People who read on the sofa want magazines in reach, and remotes, games and books out of sight, without giving up the place for a lamp and a cup. They need a low end table with a magazine rack and closed storage built in. Our buyers furnish in a traditional farmhouse style, and no screw heads should show on the table's sides.

Magazines are taken out with the storage shut. While the storage is open, both hands must be free and some table surface must remain. The table lives in heated homes where humidity swings through the year. It gets dragged, kicked and lifted full by the edge of its top, and people stand on anything low.

We are a small furniture shop with saws, planers, presses, a spindle moulder, routers, a small lathe (300 mm between centres), an upholstery bench and a spray booth. We buy from timber and board merchants, hardware wholesalers, glaziers, foundries and metalworkers.

| Item | Target or limit |
|---|---|
| Volume | 300 a year, in batches |
| Works cost | at most 110 euros |
| Height, shut or open at rest | 450 to 570 mm |
| Footprint | at most 800 x 550 mm |
| Table surface, shut | at least 420 x 450 mm |
| Magazines, 215 x 280 mm | upright on the long edge, 100 mm of them |
| Closed storage | at least 190 mm deep, opening at least 190 x 350 mm |
| Effort to open | at most 10 N |
| Load | 450 N spread over the surface, with 250 N inside |
| Push down on any edge, table empty | 100 N without tipping |
| Knock at floor level | 250 N |
| Foot on a low part | 500 N |
| Mass | at most 15 kg |

## Design

**What the sofa corner asks**

The vertical loads are 450 N on the top, 250 N inside and 500 N under a foot. At an expected 13.5 kg the table weighs 133 N, so lifting it full by one edge takes about 380 N. The 250 N knock is horizontal, at a foot.

**Rack in front, storage behind**

The rack could hang below the storage. At the height limit, 215 mm of magazine, 190 mm of storage, a 25 mm top and two 15 mm floors leave 110 mm for legs, and magazines come out sideways near the floor. Side by side, both share one floor and the rack opens upwards. The length limit allows this, so I take it.

The floor's top face is at 266 mm and the top boards lie at 485 mm. That leaves 219 mm, so a magazine stands upright even under the lid's edge. The floor is 300 mm wide between the sides, for a 280 mm magazine. The rack is 124 mm from front to back at the floor.

**Opening half the top**

One lid over the whole top would weigh about 30 N and need 15 N at its edge, over the limit. I split the top into two boards of 486 x 254 x 25 mm, the rear one fixed. The lid weighs 15 N and lifts with about 7.6 N.

A lid on a stay would leave both hands free but stand in front of the fixed board. Mine turns right over and lies on the fixed board, underside up. The hinge pins sit 2.5 mm above the joint, so the lid's square rear edge swings clear. It stops at 181 degrees, when its far edge touches the fixed board. The lid reaches 18 mm past the divider, and fingers lift it there from the rack.

**A leaning pine trough**

Upright walls would be quicker to saw. Leaning walls give the farmhouse dough-box form, let magazines rest against the front, and widen from a 300 mm floor to 417 mm inside the rims. The sides lean 15 degrees, the front 14 and the rear 24.

The wood comes to about 26 litres. In oak at 700 kg/m3 that is near 18 kg, over the mass limit. Pine at about 500 kg/m3 meets it and is the cheaper timber, which the cost aim wants.

Dovetails at these compound angles would need hand fitting. Instead, 4 mm screws sit 10 mm deep under wooden buttons. In a 25 mm board this leaves 13 mm of wood under the head and 25 mm of thread in the next board.

The floor is 15 mm plywood in a groove in each side. Bending under 250 N is only about 0.5 MPa. The thickness is for its edge, which takes the legs' lower screws.

**Letting wide boards move**

Pine moves about 1 percent across the grain in a year. The grain of all the walls runs level, so they swell in height together. The fixed top crosses the sides' grain and must float. Two cleats hold it with three screws each, in 6 mm holes around 4 mm shanks. The outer screws are 100 mm apart and move about 0.5 mm each; the holes allow 1 mm.

When the full table is lifted by this board's front edge, it levers about the rear of the rims, 235 mm back. Each front screw then takes about 160 N. I estimate pull-out at 1100 N, still to be tested.

**Legs that stand wide**

Upright legs under the same seats would touch the floor up to 213 mm behind the middle. With the lid folded back, the centre of mass is about 60 mm behind the middle, and the rear edge 372 mm. The table would tip at 133 x 153 / 159 = 128 N, with little in hand over the target.

People will also sit on the folded lid, whose middle is 245 mm back. With the rear feet at 243 mm, right under it, 450 N there and an empty trough, the table would tip on a slope of about 5 degrees. Raking the legs 22 degrees puts the rear feet at 286 mm, still within the footprint of the trough and top. The slope becomes more than 9 degrees, and the push at the rear edge about 350 N. The legs also splay 7 degrees.

Each leg is a 50 mm pine square, 330 mm long, turned except at two square blocks. The upper block is notched, and the side's lower edge stands on a shoulder of about 380 mm2. In the worst case, all 450 N on the folded lid and 250 N inside, a rear leg carries about 310 N, or 0.8 MPa there. The screws only clamp. As the foot stands 82 mm behind the seat, the leg also pulls on its side stretcher, 168 mm below the shoulder, with about 150 N, little for two glued dowels and a screw.

The notch also gives a glued seat, 50 mm wide and 73 mm high. A 250 N knock, 275 mm below it and shared by two legs, puts 34 Nm and about 0.8 MPa on each seat. I take that as about half of what pine bears across the grain.

Four 22 x 48 mm stretchers tie the legs. A 500 N foot on the middle of a side stretcher, 490 mm long and tilted 7 degrees with the legs, bends it to about 9 MPa. An end stretcher is shorter but tilts 22 degrees, and comes to about the same.

**Processes for 300 a year**

Saws, planers, the moulder, routers, the lathe and drilling jigs shape everything; dedicated tooling would not pay.

- Wide boards are edge-glued, planed, sawn and routed. The lid and the fixed top share one shape.
- The front's hollows have radii of 50 mm and more, so ordinary cutters follow them.
- Rear panel and divider are sawn with straight bevels and bored in the ends.
- Cleats are sawn from one bevelled strip and fit either side.
- Legs are turned, then notched and bored in a jig.
- Stretchers are moulded, then cut to the legs' angles.

**Bought parts**

I buy two fixed-pin brass surface hinges, 60 x 40 mm, which need no recess. Screws, 24 beech dowels, 20 buttons and 8 flush plugs are stock items.

**Order of assembly**

1. Glue and screw each side stretcher between two legs. Join the two frames with the end stretchers, leaving their screws out.
2. Join rear panel, floor and divider between the sides, then screw on the front.
3. Glue the leg notches, lower the trough in and drive the leg screws, then the end stretchers' screws, on a flat plate before the glue sets.
4. Screw the cleats under the fixed top, set it on the rims, and glue and screw the cleats to the sides from inside.
5. Glue in buttons and plugs, stain red-brown and varnish.
6. Screw the hinges to the lid, lay it shut and screw them to the fixed top.

**Check against the brief**

- Volume: not shown for turning 1200 legs a year, until their chuck is settled; every other process suits batches for 300 tables.
- Cost: not costed; to be worked out before release, catch and damper included. Pine, screwed corners, shared shapes and stock hardware serve it.
- Height: met. The top is at 510 mm, the hinges reach 515 mm, and the folded lid 540 mm.
- Footprint: met, just under 700 x 486 mm.
- Surface: met, 486 x 509 mm, though the hinge knuckles stand 5 mm proud. Open, the lid lies back by itself, so both hands are free, and its underside gives 486 x 254 mm.
- Magazines: met, with 124 mm at the floor and 219 mm of height.
- Storage: met, 219 mm deep and 192 mm under the cleats' screw heads; the opening is about 215 x 417 mm.
- Effort: met, about 7.6 N.
- Load: met by calculation for the floor and the leg shoulders, at 450 N and 250 N. The floor bends to 0.5 MPa, and the shoulders take 0.8 MPa, where even C16 pine bears 2.2 MPa across the grain. With the lid folded back, the hinges take about half of the 450 N; that is to be tested.
- Edge push: met, about 350 N at the rear edge with the lid back, the worst case.
- Lifting by the top: missed at the lid, to be tested at the fixed board. The fixed board's front screws take about 160 N each. With the lid shut, lifting at its front edge only opens it. Before release, it needs a catch that holds it down when the full table is lifted there, and that a finger frees with at most 10 N. At the divider the catch takes about 380 x 254 / 227 = 425 N, too much for a magnet; a latch and its seat in the divider have to be worked out.
- Knock: to be tested. If one leg took it alone, the seat would be near its limit.
- Foot: met in bending, about 9 MPa at 500 N against 16 MPa for C16 pine; the stretchers' end joints are to be tested.
- Mass: met as drawn, 13.5 kg of 15 kg; the catch and damper must keep within the 1.5 kg left.
- Screw heads: met, the 20 buttons and 8 plugs cover all those on the outside of the trough and legs.

I accept the second and fourth of these weak spots. The third is a missed need that must change, and the first and last stay open too; the model still lacks these changes and the lid's catch:

- With the lid folded back and the trough empty, a sitter of 800 N still tips the table if the weight comes within 48 mm of the rear edge. It is no seat, but people will sit on it. The rear feet must therefore touch the floor about 42 mm further back, at 328 mm, still under the top, and the legs' loads be worked out again.
- A lamp on the fixed top must be moved before the lid can fold back.
- Past upright the lid falls unless a hand lowers it. Folded, it slopes about 1 degree. Before release, its fall must be slowed both ways to spare fingers, with the effort to open still at most 10 N. Stiff hinges won't do: the lid falls with up to 1.9 Nm, and 10 N at its edge leaves only 0.6 Nm for friction. A damper that brakes only fast movement, and its place, have to be worked out.
- The front panel hangs on four screws in end grain, helped by the floor's glued edge.
- The leg blank is longer than our lathe takes between centres, so 72 mm of it is to sit in the chuck. We need a hollow chuck that takes a 50 mm square that deep, or the leg must be jointed above its turned part.

design.py (build123d, millimetres) builds the pieces and their assembly, and ends with product, the parts list, where each made piece names the folder of its shop programs.

FILE: design.py
"""Pine dough-box end table: a magazine bin and a lidded compartment on four splayed, turned legs."""
from math import acos, atan, cos, degrees, radians, sin, tan

from build123d import *


# Trough: the sides' lower outer edge is its keel, their upper edge its rim
BOARD, EASE, CREST_ROUND = 25, 3, 8  # each wide pine board is edge-glued from strips
KEEL_X, KEEL_Z, RIM_Z = 169, 240, 485
FRONT_Y, REAR_Y = -237, 253
SIDE_LEAN, FRONT_LEAN, REAR_LEAN = 15, 14, 24
SWEEP, SWEEP_R = [(-300, 445), (-222, 454), (-150, RIM_Z)], 110
SCALLOPS = [(0, 242, 50), (69, 279, 28), (139, 216, 70), (195, 232, 40), (222, 227, 12), (238, 190, 0)]  # x, up, radius
DIVIDER, DIVIDER_Y, DIVIDER_EASE, DIVIDER_DROP = 19, -110, 2, 2  # it stands on the bottom and ends just under the rim
REAR_INSET = 5  # the rear panel stands in from the sides' ends
BOTTOM, BOTTOM_WIDTH, GROOVE_FIT = 15, 310, 0.2  # plywood, glued into a level groove in each side
BOTTOM_Z = 251  # a 215 x 280 magazine stands on its long edge under the shut lid
BLANK = 800  # longer than any board

# Top, lid and hinges: both boards come from one panel and lie flat on the rims
TOP_WIDTH, TOP_DEPTH, TOP_CORNER, TOP_GAP = 486, 254, 12, 1.2
TOP_ROUND, UNDER_ROUND = 10, 6
CLEAT, CLEAT_LENGTH, CLEAT_PITCH = 24, 140, 50  # a cleat on each side holds the fixed top down
FLOAT_D = 6  # oversize holes let the cleats draw up to the sides, and the unglued top swell and shrink
HINGE_X, HINGE_Y = 160, 117
KNUCKLE_D, KNUCKLE, MID_KNUCKLE = 5, 38, 16
PIN_D, PIN_HEAD_D, PIN_HEAD, HINGE_PLAY = 2.5, 4, 1, 0.1  # the hinge comes whole, its pin headed at both ends
LEAF_LENGTH, LEAF_WIDTH, LEAF_NECK, LEAF = 60, 20, 3, 1.5
LEAF_HOLE_D, LEAF_HOLES = 3.4, [(-22, 13), (22, 13)]

# Legs and stretchers
LEG, LEG_LENGTH, LEG_CHAMFER = 50, 330, 5
FOOT_X, FOOT_Y, SPLAY, RAKE = 216, 300, 7, 22  # the rear feet stand well behind the fixed top's middle
BUN, BUN_R, QUIRK = 24.5, 16, 1.5
TURNING = [  # radius, height, rounding
    (BUN, 0, BUN_R), (BUN, 26, 14), (17, 34, QUIRK),  # bun foot
    (25, 39, 10), (34, 49, 3), (34, 107, 3), (26.5, 116, 15), (20.5, 120, QUIRK),  # lower block
    (24.5, 123, 3), (24.5, 128.5, 3.5), (17.5, 131.5, QUIRK), (24, 136.5, 2.5),  # rings
    (16.5, 143, 10), (18, 156, 40), (27, 184, 22), (17.5, 199, QUIRK),  # cove and vase
    (25, 203.5, 2.5), (17, 208, QUIRK), (25, 211, 10), (35, 221, 0)]  # ring, upper block
RAIL, RAIL_HIGH, RAIL_AT = 22, 48, 73  # the stretchers' section, and their height along the leg

# Fixings: wood screws under buttons and plugs, and dowels
SCREW_D, SCREW_PITCH, CLEAR_D, PILOT_D, SEAT_D = 4, 1.8, 4.5, 2.6, 7.5
BODY_SCREW, BOTTOM_SCREW, TOP_SCREW, LONG_SCREW = 40, 30, 45, 70
SINK, TIP_ROOM = 10, 1  # depth of a body screw's head, and room past a tip
LEG_SKEW = 12  # the leg screws rise from their buttons' holes, so that the lower one runs on into the bottom
FLANGE_D, FLANGE, PAN_D, PAN = 11, 1, 7, 3  # a top screw's washer head
TOP_SCREW_IN, CLEAT_SCREW_DOWN = 9, 16  # from the cleat's free face, and from its top
POINT = 0.3  # a drill's point, in diameters
HINGE_SCREW_D, HINGE_SCREW, HINGE_PILOT_D = 3, 16, 2
DOWEL_D, DOWEL, DOWEL_PITCH = 8, 32, 12
GLUE = 0.1  # fluted dowels and tapered stems and plugs are tight in their holes; plain here, with a glue line
DIVIDER_DOWEL_Z, REAR_DOWEL_Z = (305, 450), (328, 410)

# Buttons and plugs
BUTTON_D, BUTTON_HIGH, STEM_D, STEM, STEM_LEAD = 13, 4.5, 9.5, 5, 0.5
FRONT_SCREW_Z, REAR_SCREW_Z = (285, 413), (287, 369, 451)
LEG_BUTTON_AT = [(8, 307), (-8, 264)]  # across and along the leg
SIDE_RAIL_SCREW_AT, END_RAIL_SCREW_AT = 88, 78  # staggered so that the screws pass each other

FLOOR_Z, GROOVE = BOTTOM_Z + BOTTOM, BOTTOM + GROOVE_FIT
DIVIDER_HIGH = RIM_Z - DIVIDER_DROP - FLOOR_Z
HEAD_RISE = SCREW_D - SEAT_D / 2
DOWEL_HOLE = DOWEL / 2 + TIP_ROOM
BODY_PILOT = BODY_SCREW + SINK - BOARD + TIP_ROOM
TOP_PILOT = TOP_SCREW - CLEAT + TIP_ROOM
LEG_SINK, RAIL_GRIP = STEM + TIP_ROOM, LEG - STEM  # a leg screw lies just under its button; a plug bottoms on its screw
RAIL_PILOT = LONG_SCREW - RAIL_GRIP + TIP_ROOM
LEG_TILT = acos(cos(radians(SPLAY)) * cos(radians(RAKE)))
FOOT_Z = BUN_R * (1 - cos(LEG_TILT)) + (BUN - BUN_R) * sin(LEG_TILT)
HINGE_Z = RIM_Z + BOARD + KNUCKLE_D / 2
LID_REACH = TOP_GAP / 2 + TOP_DEPTH - TOP_ROUND
LID_SWING = 180 + 2 * degrees(atan(KNUCKLE_D / 2 / LID_REACH))  # past level, until its far edge rests on the fixed top


def wall(keel, lean, z, depth=0):
    """How far out a leaning face stands at height z, or a plane so deep behind it."""
    return keel + (z - KEEL_Z) * tan(radians(lean)) - depth / cos(radians(lean))


def on_side(y, z):
    """A place on the right side's inner face."""
    return Location((wall(KEEL_X, SIDE_LEAN, z, BOARD), y, z), AT_SIDE.orientation)


def on_rear(z):
    """A place on the right side's inner face, in the middle of the rear panel's end."""
    return on_side(wall(REAR_Y, REAR_LEAN, z, REAR_INSET + BOARD / 2), z)


def paired(places, x=-1, y=1):
    """The places and their mirror images."""
    flip = lambda v: (x * v.X, y * v.Y, v.Z)
    return places + [Plane(flip(p.position), z_dir=flip(p.z_axis.direction)).location for p in places]


def corners(places):
    """Places on the front right leg, then on the rear right, front left and rear left."""
    return paired(paired([AT_LEG * p for p in places], 1, -1))


def within(frame, places, out=0):
    """The places in a piece's own coordinates, moved out along their axes."""
    return [frame.inverse() * p * Pos(Z=out) for p in places]


# Where the pieces stand; a wall's z points out of the trough
HALF_TURN, ACROSS = Rot(Z=180), Rot(Y=90)
AT_SIDE = Pos(KEEL_X, 0, KEEL_Z) * Rot(Z=90) * Rot(X=90 + SIDE_LEAN)
AT_FRONT = Pos(0, FRONT_Y, KEEL_Z) * Rot(X=90 + FRONT_LEAN)
SIDE_END = Pos(0, REAR_Y, KEEL_Z) * HALF_TURN * Rot(X=90 + REAR_LEAN)
AT_REAR = SIDE_END * Pos(Z=-REAR_INSET)
AT_BOTTOM = Pos(Z=BOTTOM_Z + BOTTOM / 2) * Rot(Z=90)
AT_DIVIDER = Pos(0, DIVIDER_Y, FLOOR_Z + DIVIDER_HIGH / 2)
AT_TOP = Pos(0, HINGE_Y, RIM_Z + BOARD)
AT_LID = Pos(0, HINGE_Y, HINGE_Z) * Rot(X=-LID_SWING) * HALF_TURN * Pos(Z=-KNUCKLE_D / 2)
AT_LEG, AT_REAR_LEG = (Pos(FOOT_X, e * FOOT_Y, FOOT_Z) * Rot(Y=-SPLAY) * Rot(X=e * RAKE) for e in (-1, 1))
RAIL_NODE = (AT_LEG * Pos(Z=RAIL_AT)).position
AT_SIDE_RAIL = Pos(RAIL_NODE.X, 0, RAIL_NODE.Z) * Rot(Y=-SPLAY) * Rot(Z=90)
AT_END_RAIL = Pos(0, RAIL_NODE.Y, RAIL_NODE.Z) * Rot(X=-RAKE)
HINGES = [Pos(X=x) for x in (HINGE_X, -HINGE_X)]
CLEATS = [Pos(0, HINGE_Y + TOP_DEPTH / 2, RIM_Z) * turn * Pos(X=wall(KEEL_X, SIDE_LEAN, RIM_Z, BOARD)) for turn in (Pos(), HALF_TURN)]
SIDE_FACES, END_FACES = paired([on_side(0, RIM_Z)]), [AT_FRONT, AT_REAR * Pos(Z=-BOARD)]

# Where each fixing crosses its joint; z points into the outer piece
REAR_JOINTS = paired([on_rear(z) for z in REAR_SCREW_Z])
BOTTOM_JOINTS = paired([on_side((FRONT_Y + REAR_Y) / 2, AT_BOTTOM.position.Z)])
FRONT_JOINTS = paired([Location((wall(KEEL_X, SIDE_LEAN, z, BOARD / 2), wall(FRONT_Y, -FRONT_LEAN, z), z), AT_FRONT.orientation)
                       for z in FRONT_SCREW_Z])
DIVIDER_DOWELS = paired([Pos(on_side(DIVIDER_Y, z).position) * ACROSS for z in DIVIDER_DOWEL_Z])
REAR_DOWELS = paired([Pos(on_rear(z).position) * ACROSS for z in REAR_DOWEL_Z])
TOP_JOINTS = [cleat * Pos(TOP_SCREW_IN - CLEAT, n * CLEAT_PITCH) * Rot(X=180) for cleat in CLEATS for n in (-1, 0, 1)]
RAIL_SEATS = [Pos(0, LEG / 2, SIDE_RAIL_SCREW_AT) * Rot(X=90), Pos(-LEG / 2, 0, END_RAIL_SCREW_AT) * ACROSS]
SIDE_RAIL_JOINTS, END_RAIL_JOINTS = (corners([seat]) for seat in RAIL_SEATS)
SIDE_RAIL_DOWELS, END_RAIL_DOWELS = (corners([Pos(Z=z) * seat for z in (DOWEL_PITCH, -DOWEL_PITCH)]) for seat in RAIL_SEATS)
SIDE_RAIL = AT_SIDE_RAIL, SIDE_RAIL_JOINTS[:2], SIDE_RAIL_DOWELS[:4]
END_RAIL = AT_END_RAIL, END_RAIL_JOINTS[::2], END_RAIL_DOWELS[:2] + END_RAIL_DOWELS[4:6]
HINGE_HOLES = [hinge * Pos(x, y) for hinge in HINGES for x, y in LEAF_HOLES]

# The legs' buttons, and the heads of the screws that cross their joints at a slant
BUTTON_SEATS = [Pos(LEG / 2, y, z) * ACROSS for y, z in LEG_BUTTON_AT]
UPPER_HEADS, LOWER_HEADS = (corners([seat * Pos(Z=-LEG_SINK / 2) * Rot(Y=LEG_SKEW) * Pos(Z=-LEG_SINK / 2)]) for seat in BUTTON_SEATS)
BOTTOM_HEADS = [p * Pos(Z=BOARD - SINK) for p in BOTTOM_JOINTS]
CLEAT_HEADS = [cleat * Pos(-CLEAT, e * CLEAT_PITCH / 2, -CLEAT_SCREW_DOWN) * Rot(Y=-90) for cleat in CLEATS for e in (-1, 1)]


def trim(frame, faces):
    """Cuts off what lies beyond the joint faces."""
    for face in within(frame, faces):
        split(bisect_by=Plane(face), keep=Keep.BOTTOM)


def bore(places, d, depth):
    with Locations(*places):
        Hole(d / 2, depth)


def screw_seats(heads):
    """A counterbore down to each screw's head, a countersink and a clearance hole."""
    with Locations(*heads), Locations((0, 0, -HEAD_RISE)):
        Cylinder(STEM_D / 2, LEG, align=(Align.CENTER, Align.CENTER, Align.MIN), mode=Mode.SUBTRACT)
        CounterSinkHole(CLEAR_D / 2, SEAT_D / 2, LEG, 90)


def countersinks(heads):
    with Locations(*heads):
        CounterSinkHole(CLEAR_D / 2, SCREW_D, LEG, 90)


def wall_board(thickness=BOARD, mode=Mode.ADD):
    """An uncut board that rises from the x axis, its outer face at z = 0."""
    return Box(BLANK, BLANK, thickness, align=(Align.CENTER, Align.MIN, Align.MAX), mode=mode)


def rim_line():
    """The side's upper edge, seen across the table: an S-curve beside the bin, then level."""
    return FilletPolyline(*SWEEP, (BLANK / 2, RIM_Z), radius=SWEEP_R)


def groove_floor():
    """The groove for the bottom is open behind the front panel, and stops behind the rear panel's end."""
    stop = on_rear(BOTTOM_Z + GROOVE / 2).position
    with BuildSketch(Plane.YZ.offset(BOTTOM_WIDTH / 2 + GROOVE_FIT), mode=Mode.PRIVATE) as floor:
        with Locations((stop.Y, stop.Z)):
            SlotOverall(stop.Y - FRONT_Y + BOARD, GROOVE, align=(Align.MAX, Align.CENTER))
    return floor.sketch.face()


def make_right_side():
    with BuildPart() as side:
        with BuildSketch(AT_SIDE.inverse() * Plane.YZ.location):
            with BuildLine():
                rim = rim_line()
                Polyline(rim @ 1, (BLANK / 2, 0), (SWEEP[0][0], 0), rim @ 0)
            make_face()
        extrude(amount=BLANK, both=True)
        wall_board(mode=Mode.INTERSECT)
        fillet([e for e in side.edges().filter_by(Plane.XY) if e.bounding_box().min.Y > BOARD], EASE)
        trim(AT_SIDE, [AT_FRONT, SIDE_END])
        extrude(AT_SIDE.inverse() * groove_floor(), -BOARD, mode=Mode.SUBTRACT)
        screw_seats(within(AT_SIDE, REAR_JOINTS[:3] + BOTTOM_JOINTS[:1], BOARD - SINK))
        bore(within(AT_SIDE, FRONT_JOINTS[:2]), PILOT_D, BODY_PILOT)
        bore(within(AT_SIDE, UPPER_HEADS[:2] + CLEAT_HEADS[:2]), PILOT_D, BODY_SCREW + TIP_ROOM)
        bore(within(AT_SIDE, LOWER_HEADS[:2]), PILOT_D, LONG_SCREW + TIP_ROOM)
        bore(within(AT_SIDE, DIVIDER_DOWELS[:2] + REAR_DOWELS[:2]), DOWEL_D, DOWEL_HOLE)
    return side.part


def make_left_side():
    return mirror(make_right_side(), Plane.YZ)


def front_edge():
    """The front panel's ends lean with the sides; its lower edge joins them."""
    x, up = wall(KEEL_X, SIDE_LEAN, RIM_Z), (RIM_Z - KEEL_Z) / cos(radians(FRONT_LEAN))
    return [(-x, up), (-KEEL_X, 0), (KEEL_X, 0), (x, up)]


def make_front_panel():
    crest = [(-x, y, r) for x, y, r in SCALLOPS[:0:-1]] + SCALLOPS
    with BuildPart() as tapered:
        with BuildSketch():
            Polygon(*front_edge(), (0, BLANK), align=None)
        extrude(amount=BOARD)
        fillet(tapered.edges().group_by(Axis.Z)[-1], EASE)
    with BuildPart() as front:
        with BuildSketch():
            with BuildLine():
                FilletPolyline([p[:2] for p in crest], radius=[p[2] for p in crest[1:-1]])
                Polyline(crest[0][:2], (crest[0][0], 0), (crest[-1][0], 0), crest[-1][:2])
            make_face()
        extrude(amount=BOARD, dir=(0, 0, 1))
        fillet([e for e in front.edges().filter_by(Plane.XY) if e.bounding_box().min.Y > BOARD], CREST_ROUND)
        add(tapered.part, mode=Mode.INTERSECT)
        screw_seats(within(AT_FRONT, FRONT_JOINTS, BOARD - SINK))
    return front.part


def make_rear_panel():
    with BuildPart() as rear:
        wall_board()
        trim(AT_REAR, [Pos(Z=RIM_Z), *SIDE_FACES])
        bore(within(AT_REAR, REAR_JOINTS), PILOT_D, BODY_PILOT)
        bore(within(AT_REAR, REAR_DOWELS), DOWEL_D, DOWEL_HOLE)
    return rear.part


def make_bottom():
    with BuildPart() as bottom:
        Box(BLANK, BOTTOM_WIDTH, BOTTOM)
        trim(AT_BOTTOM, END_FACES)
        bore(within(AT_BOTTOM, BOTTOM_HEADS), PILOT_D, BOTTOM_SCREW + TIP_ROOM)
        bore(within(AT_BOTTOM, LOWER_HEADS), PILOT_D, LONG_SCREW + TIP_ROOM)
    return bottom.part


def make_divider():
    with BuildPart() as divider:
        with BuildSketch(Plane.YZ):
            RectangleRounded(DIVIDER, DIVIDER_HIGH, DIVIDER_EASE)
        extrude(amount=BLANK / 2, both=True)
        trim(AT_DIVIDER, SIDE_FACES)
        bore(within(AT_DIVIDER, DIVIDER_DOWELS), DOWEL_D, DOWEL_HOLE)
    return divider.part


def make_lid():
    with BuildPart() as board:
        with BuildSketch() as plan:
            with Locations((0, TOP_GAP / 2)):
                Rectangle(TOP_WIDTH, TOP_DEPTH, align=(Align.CENTER, Align.MIN))
            fillet(plan.vertices().group_by(Axis.Y)[-1], TOP_CORNER)
        extrude(amount=-BOARD)
        for face, radius in ((-1, TOP_ROUND), (0, UNDER_ROUND)):
            fillet([e for e in board.edges().group_by(Axis.Z)[face] if e.center().Y > TOP_GAP], radius)
        bore(HINGE_HOLES, HINGE_PILOT_D, HINGE_SCREW)
    return board.part


def make_fixed_top():
    with BuildPart() as top:
        add(make_lid())
        bore(within(AT_TOP, TOP_JOINTS), PILOT_D, TOP_PILOT)
    return top.part


def make_cleat():
    with BuildPart() as cleat:
        Box(CLEAT, CLEAT_LENGTH, CLEAT, align=(Align.MAX, Align.CENTER, Align.MAX))
        trim(CLEATS[0], SIDE_FACES[:1])
        bore(within(CLEATS[0], TOP_JOINTS[:3]), FLOAT_D, CLEAT)
        countersinks(within(CLEATS[0], CLEAT_HEADS[:2]))
    return cleat.part


def turning(rows=TURNING):
    """The leg's turned line, from the sole to the upper block."""
    return FilletPolyline((0, 0), *[p[:2] for p in rows], radius=[p[2] for p in rows[:-1]])


def make_right_leg():
    with BuildPart() as leg:
        with BuildSketch() as square:
            Rectangle(LEG, LEG)
            chamfer(square.vertices(), LEG_CHAMFER)
        extrude(amount=LEG_LENGTH)
        fillet(leg.edges().group_by(Axis.Z)[-1], EASE)
        with BuildSketch(Plane.XZ):
            with BuildLine():
                turning()
                Polyline(TURNING[-1][:2], (TURNING[-1][0], BLANK), (0, BLANK), (0, 0))
            make_face()
        revolve(axis=Axis.Z, mode=Mode.INTERSECT)
        with Locations(AT_LEG.inverse() * AT_SIDE):  # the side's glued seat, with a shoulder under its edge
            wall_board(LEG, Mode.SUBTRACT)
        bore(BUTTON_SEATS, STEM_D, LEG_SINK)
        with Locations(*BUTTON_SEATS), Locations((0, 0, -LEG_SINK)):
            Cone(0, STEM_D / 2, POINT * STEM_D, align=(Align.CENTER, Align.CENTER, Align.MAX), mode=Mode.SUBTRACT)
        countersinks(within(AT_LEG, [UPPER_HEADS[0], LOWER_HEADS[0]]))
        screw_seats([seat * Pos(Z=RAIL_GRIP) for seat in RAIL_SEATS])
        bore(within(AT_LEG, SIDE_RAIL_DOWELS[:2] + END_RAIL_DOWELS[:2]), DOWEL_D, DOWEL_HOLE)
    return leg.part


def make_left_leg():
    return mirror(make_right_leg(), Plane.XZ)


def stretcher(frame, joints, dowels):
    with BuildPart() as rail:
        with BuildSketch(Plane.YZ):
            RectangleRounded(RAIL, RAIL_HIGH, EASE)
        extrude(amount=BLANK / 2, both=True)
        trim(frame, joints)
        bore(within(frame, joints), PILOT_D, RAIL_PILOT)
        bore(within(frame, dowels), DOWEL_D, DOWEL_HOLE)
    return rail.part


def make_side_stretcher():
    return stretcher(*SIDE_RAIL)


def make_end_stretcher():
    return stretcher(*END_RAIL)


def hinge_leaf(knuckles, length):
    with BuildPart() as leaf:
        with BuildSketch():
            with Locations((0, LEAF_WIDTH)):
                RectangleRounded(LEAF_LENGTH, LEAF_WIDTH - LEAF_NECK, LEAF, align=(Align.CENTER, Align.MAX))
            with Locations(*[(x, 0) for x in knuckles]):
                Rectangle(length, KNUCKLE_D, align=(Align.CENTER, Align.MIN))
        extrude(amount=LEAF)
        with Locations(*[Pos(x, 0, KNUCKLE_D / 2) * ACROSS for x in knuckles]):
            Cylinder(KNUCKLE_D / 2, length)
            Hole((PIN_D + HINGE_PLAY) / 2)
        with Locations(*[(x, y, LEAF) for x, y in LEAF_HOLES]):
            CounterSinkHole(LEAF_HOLE_D / 2, HINGE_SCREW_D, counter_sink_angle=90)
    return leaf.part


def make_top_leaf():
    return hinge_leaf([0], MID_KNUCKLE - 2 * HINGE_PLAY)


def make_lid_leaf():
    return hinge_leaf([e * (KNUCKLE + MID_KNUCKLE) / 4 for e in (-1, 1)], (KNUCKLE - MID_KNUCKLE) / 2)


def make_hinge_pin():
    with BuildPart() as pin:
        Cylinder(PIN_D / 2, KNUCKLE + 2 * HINGE_PLAY)
        with Locations(*[(0, 0, e * ((KNUCKLE + PIN_HEAD) / 2 + HINGE_PLAY)) for e in (-1, 1)]):
            Cylinder(PIN_HEAD_D / 2, PIN_HEAD)
    return pin.part


def make_screw(d, length):
    with BuildPart() as screw:
        with BuildSketch(Plane.XZ):
            Polygon((0, 0), (0, -length), (d / 2, 1.2 * d - length), (d / 2, -d / 2), (d, 0), align=None)
        revolve(axis=Axis.Z)
    return screw.part


def make_top_screw():
    with BuildPart() as screw:
        with BuildSketch(Plane.XZ):
            Polygon((0, PAN), (0, -TOP_SCREW), (SCREW_D / 2, 1.2 * SCREW_D - TOP_SCREW), (SCREW_D / 2, 0),
                    (FLANGE_D / 2, 0), (FLANGE_D / 2, FLANGE), (PAN_D / 2, FLANGE), (PAN_D / 2, PAN), align=None)
        revolve(axis=Axis.Z)
    return screw.part


def make_dowel():
    with BuildPart() as dowel:
        Cylinder((DOWEL_D - GLUE) / 2, DOWEL)
        chamfer(dowel.edges().filter_by(GeomType.CIRCLE), 1)
    return dowel.part


def make_plug():
    with BuildPart() as plug:
        Cylinder((STEM_D - GLUE) / 2, STEM, align=(Align.CENTER, Align.CENTER, Align.MAX))
        chamfer(plug.edges().sort_by(Axis.Z)[0], STEM_LEAD)
    return plug.part


def make_button():
    with BuildPart() as button:
        with BuildSketch(Plane.XZ):
            with BuildLine():
                dome = TangentArc((0, BUTTON_HIGH), (BUTTON_D / 2, 0), tangent=(1, 0))
                Polyline(dome @ 1, (0, 0), dome @ 0)
            make_face()
        revolve(axis=Axis.Z)
        add(make_plug())
    return button.part


if __name__ == "__main__":
    right_leg, left_leg, side_rail, end_rail = make_right_leg(), make_left_leg(), make_side_stretcher(), make_end_stretcher()

    cleat, top_screw, top_leaf, lid_leaf, pin = make_cleat(), make_top_screw(), make_top_leaf(), make_lid_leaf(), make_hinge_pin()
    body_screw, bottom_screw, long_screw = (make_screw(SCREW_D, length) for length in (BODY_SCREW, BOTTOM_SCREW, LONG_SCREW))
    hinge_screw, dowel, plug, button = make_screw(HINGE_SCREW_D, HINGE_SCREW), make_dowel(), make_plug(), make_button()

    places = {
        "Body screw": [p * Pos(Z=BOARD - SINK) for p in REAR_JOINTS + FRONT_JOINTS] + UPPER_HEADS + CLEAT_HEADS,
        "Bottom screw": BOTTOM_HEADS,
        "Leg screw": LOWER_HEADS,
        "Stretcher screw": [p * Pos(Z=RAIL_GRIP) for p in SIDE_RAIL_JOINTS + END_RAIL_JOINTS],
        "Top screw": [p * Pos(Z=CLEAT) for p in TOP_JOINTS],
        "Hinge screw": [board * p * Pos(Z=LEAF) for board in (AT_TOP, AT_LID) for p in HINGE_HOLES],
        "Dowel": SIDE_RAIL_DOWELS + END_RAIL_DOWELS + DIVIDER_DOWELS + REAR_DOWELS,
        "Button": [p * Pos(Z=BOARD) for p in REAR_JOINTS + BOTTOM_JOINTS + FRONT_JOINTS] + corners(BUTTON_SEATS),
        "Plug": [p * Pos(Z=LEG) for p in SIDE_RAIL_JOINTS + END_RAIL_JOINTS]}
    assembly = Compound(children=[
        AT_SIDE * make_right_side(),  # Right side-1
        HALF_TURN * AT_SIDE * make_left_side(),  # Left side-1
        AT_FRONT * make_front_panel(),  # Front panel-1
        AT_REAR * make_rear_panel(),  # Rear panel-1
        AT_DIVIDER * make_divider(),  # Divider-1
        AT_BOTTOM * make_bottom(),  # Bottom-1
        AT_TOP * make_fixed_top(),  # Fixed top-1
        AT_LID * make_lid(),  # Lid-1
        *[p * cleat for p in CLEATS],  # Cleat
        *[turn * AT_LEG * right_leg for turn in (Pos(), HALF_TURN)],  # Right leg
        *[turn * AT_REAR_LEG * left_leg for turn in (Pos(), HALF_TURN)],  # Left leg
        *[turn * AT_SIDE_RAIL * side_rail for turn in (Pos(), HALF_TURN)],  # Side stretcher
        *[turn * AT_END_RAIL * end_rail for turn in (Pos(), HALF_TURN)],  # End stretcher
        *[AT_TOP * p * top_leaf for p in HINGES],  # Top leaf
        *[AT_LID * p * lid_leaf for p in HINGES[::-1]],  # Lid leaf
        *[Pos(0, HINGE_Y, HINGE_Z) * p * ACROSS * pin for p in HINGES],  # Hinge pin
        *[p * hinge_screw for p in places["Hinge screw"]],  # Hinge screw
        *[p * body_screw for p in places["Body screw"]],  # Body screw
        *[p * bottom_screw for p in places["Bottom screw"]],  # Bottom screw
        *[p * long_screw for p in places["Leg screw"]],  # Leg screw
        *[p * long_screw for p in places["Stretcher screw"]],  # Stretcher screw
        *[p * top_screw for p in places["Top screw"]],  # Top screw
        *[p * dowel for p in places["Dowel"]],  # Dowel
        *[p * button for p in places["Button"]],  # Button
        *[p * plug for p in places["Plug"]],  # Plug
    ])

    def put_all(copies, place):
        """A step of assembly: the copies come in along the place's axis."""
        return {"put": copies, "from": place.z_axis.direction, "travel": 90}

    def put(copy, place=Pos()):
        return put_all([copy], place)

    def fit(name, first, last):
        return [put(f"{name}-{n}", places[name][n - 1]) for n in range(first, last + 1)]

    def leg_frame(k):
        """A side stretcher, dowelled and screwed between its two legs."""
        return [put(f"Side stretcher-{k + 1}"), *fit("Dowel", 4 * k + 1, 4 * k + 4),
                *[put(legs[n], SIDE_RAIL_JOINTS[n]) for n in (2 * k, 2 * k + 1)], *fit("Stretcher screw", 2 * k + 1, 2 * k + 2)]

    legs, sides = ["Right leg-1", "Left leg-1", "Left leg-2", "Right leg-2"], ["Right side-1", "Left side-1"]
    each = lambda copies, times: [copy for copy in copies for _ in range(times)]
    dowelled = each([*zip(legs, each(["Side stretcher-1", "Side stretcher-2"], 2)), *zip(legs, ["End stretcher-1", "End stretcher-2"] * 2),
                     *[(side, board) for board in ("Divider-1", "Rear panel-1") for side in sides]], 2)
    buttoned = each(sides, 3) + sides + ["Front panel-1"] * 4 + each(legs, 2)
    made = ["Right side", "Left side", "Front panel", "Rear panel", "Divider", "Bottom", "Fixed top", "Lid", "Cleat",
            "Right leg", "Left leg", "Side stretcher", "End stretcher"]
    stain = "mahogany"  # a red-brown stain under varnish, put on after glue-up
    hinge, hinge_parts = f"fixed-pin brass surface hinge {LEAF_LENGTH} x {2 * LEAF_WIDTH}", ("Top leaf", "Lid leaf", "Hinge pin")
    hinge_screws = [f"Hinge screw-{n}" for n in range(1, 9)]
    product = {
        "name": "Pine dough-box end table with magazine bin",
        "yearly": 300,
        "pieces": {
            **{name: {"folder": name.lower().replace(" ", "_"), "material": "plywood" if name == "Bottom" else "pine", "finish": stain}
               for name in made},
            **{name: {"bought": hinge, "material": "brass C260", "finish": "brass"} for name in hinge_parts},
            "Hinge screw": {"bought": f"WOOD {HINGE_SCREW_D}x{HINGE_SCREW}", "finish": "brass"},
            "Body screw": {"bought": f"WOOD {SCREW_D}x{BODY_SCREW}"},
            "Bottom screw": {"bought": f"WOOD {SCREW_D}x{BOTTOM_SCREW}"},
            **{name: {"bought": f"WOOD {SCREW_D}x{LONG_SCREW}"} for name in ("Leg screw", "Stretcher screw")},
            "Top screw": {"bought": f"washer-head wood screw {SCREW_D} x {TOP_SCREW}", "material": "cold-heading steel C10C", "finish": "zinc steel",
                          "threads": [{"male": True, "d": SCREW_D, "pitch": -SCREW_PITCH, "from": [0, 0, 0], "to": [0, 0, -TOP_SCREW]}]},
            "Dowel": {"bought": f"fluted beech dowel {DOWEL_D} x {DOWEL}", "material": "beech", "finish": "beech"},
            "Button": {"bought": f"wooden screw-hole button for a {STEM_D} hole", "material": "maple", "finish": stain},
            "Plug": {"bought": f"flush wooden plug {STEM_D} x {STEM}", "material": "maple", "finish": stain}},
        "bodies": {"table": [], "lid": ["Lid-1", "Lid leaf-1", "Lid leaf-2", *hinge_screws[4:]]},
        "joins": [*[[f"Dowel-{n}", copy, "glue"] for n, pair in enumerate(dowelled, 1) for copy in pair],
                  *[[f"Button-{n}", copy, "glue"] for n, copy in enumerate(buttoned, 1)],
                  *[[f"Plug-{n}", copy, "glue"] for n, copy in enumerate(legs * 2, 1)],
                  *[[f"Cleat-{n}", side, "glue"] for n, side in enumerate(sides, 1)],
                  *[[leg, side, "glue"] for leg, side in zip(legs, each(sides, 2))],
                  *[["Bottom-1", copy, "glue"] for copy in (*sides, "Front panel-1", "Rear panel-1")]],
        "joints": [{"name": "lid", "type": "hinge", "on": "table", "moves": "lid", "at": [0, HINGE_Y, HINGE_Z], "axis": [1, 0, 0],
                    "range": [0, LID_SWING], "holds_by": "hand"}],
        "stops": [{"joint": "lid", "at": 0, "between": ["Lid-1", "Fixed top-1"]},
                  *[{"joint": "lid", "at": LID_SWING, "between": ["Lid-1", side]} for side in sides]],
        "order": [
            *leg_frame(0),
            {"group": "front rail", "steps": [put("End stretcher-1"), *fit("Dowel", 9, 10), *fit("Dowel", 13, 14)]},
            {"group": "rear rail", "steps": [put("End stretcher-2"), *fit("Dowel", 11, 12), *fit("Dowel", 15, 16)]},
            *[put(rail, END_RAIL_JOINTS[0] * Rot(X=180)) for rail in ("@front rail", "@rear rail")],
            {"group": "left frame", "steps": leg_frame(1)}, put("@left frame", END_RAIL_JOINTS[2]),
            {"group": "trough", "steps": [
                put("Right side-1"),
                {"group": "rear", "steps": [put("Rear panel-1"), *fit("Dowel", 21, 24)]},
                {"group": "divider", "steps": [put("Divider-1"), *fit("Dowel", 17, 20)]},
                *[put(board, HALF_TURN * ACROSS) for board in ("@rear", "Bottom-1", "@divider", "Left side-1")],
                *fit("Body screw", 1, 6), *fit("Bottom screw", 1, 2), put("Front panel-1", AT_FRONT), *fit("Body screw", 7, 10)]},
            # the legs are drawn onto the trough on a flat plate while the end stretchers' glue is wet; these are screwed last
            put("@trough"), *fit("Leg screw", 1, 4), *fit("Body screw", 11, 14), *fit("Stretcher screw", 5, 8),
            {"group": "top", "steps": [put("Fixed top-1"), *[put(f"Cleat-{n}", TOP_JOINTS[0]) for n in (1, 2)], *fit("Top screw", 1, 6)]},
            put("@top"), *[{"put": [f"Body screw-{n}"], "path": [p.z_axis.direction * 90, [0, -TOP_DEPTH, 0], [0, 0, 90]]}
                           for n, p in enumerate(CLEAT_HEADS, 15)],
            *fit("Button", 1, 20), *fit("Plug", 1, 8),
            # the hinges, opened flat, are screwed to the lid; it is laid shut on the rims, and they are screwed to the fixed top
            {"group": "lid", "steps": [
                put("Lid-1"), *[put_all([f"{name}-{n}" for name in hinge_parts], AT_LID) for n in (1, 2)], put_all(hinge_screws[4:], AT_LID)]},
            put("@lid"), put_all(hinge_screws[:4], AT_TOP)],
        "show": [{"move": {"lid": LID_SWING}, "seconds": 3}, {"move": {"lid": 0}, "seconds": 3}],
        "carries": [{"on": ["Lid-1", "Fixed top-1"], "newtons": 450},  # spread over the two boards
                    {"on": ["Bottom-1"], "newtons": 250}],  # bin and compartment full of magazines and books
        "spec": {"size": [700, TOP_WIDTH, RIM_Z + 2 * BOARD + KNUCKLE_D], "grams": 13500, "loads": [
            {"on": "Fixed top-1", "newtons": 100, "way": [0, 0, -1], "at": [0, HINGE_Y + LID_REACH, RIM_Z + BOARD]},  # on the rear edge
            {"on": "Fixed top-1", "newtons": 380, "way": [0, 0, 1], "at": [0, HINGE_Y + TOP_ROUND, RIM_Z]},  # the full table is lifted by it
            {"on": "Side stretcher-1", "newtons": 500, "way": [0, 0, -1], "at": (AT_SIDE_RAIL * Pos(Z=RAIL_HIGH / 2)).position},  # a foot
            *[{"on": "Right leg-1", "newtons": 250, "way": way, "at": AT_LEG.position} for way in ([1, 0, 0], [0, 1, 0])]]}}  # a knock
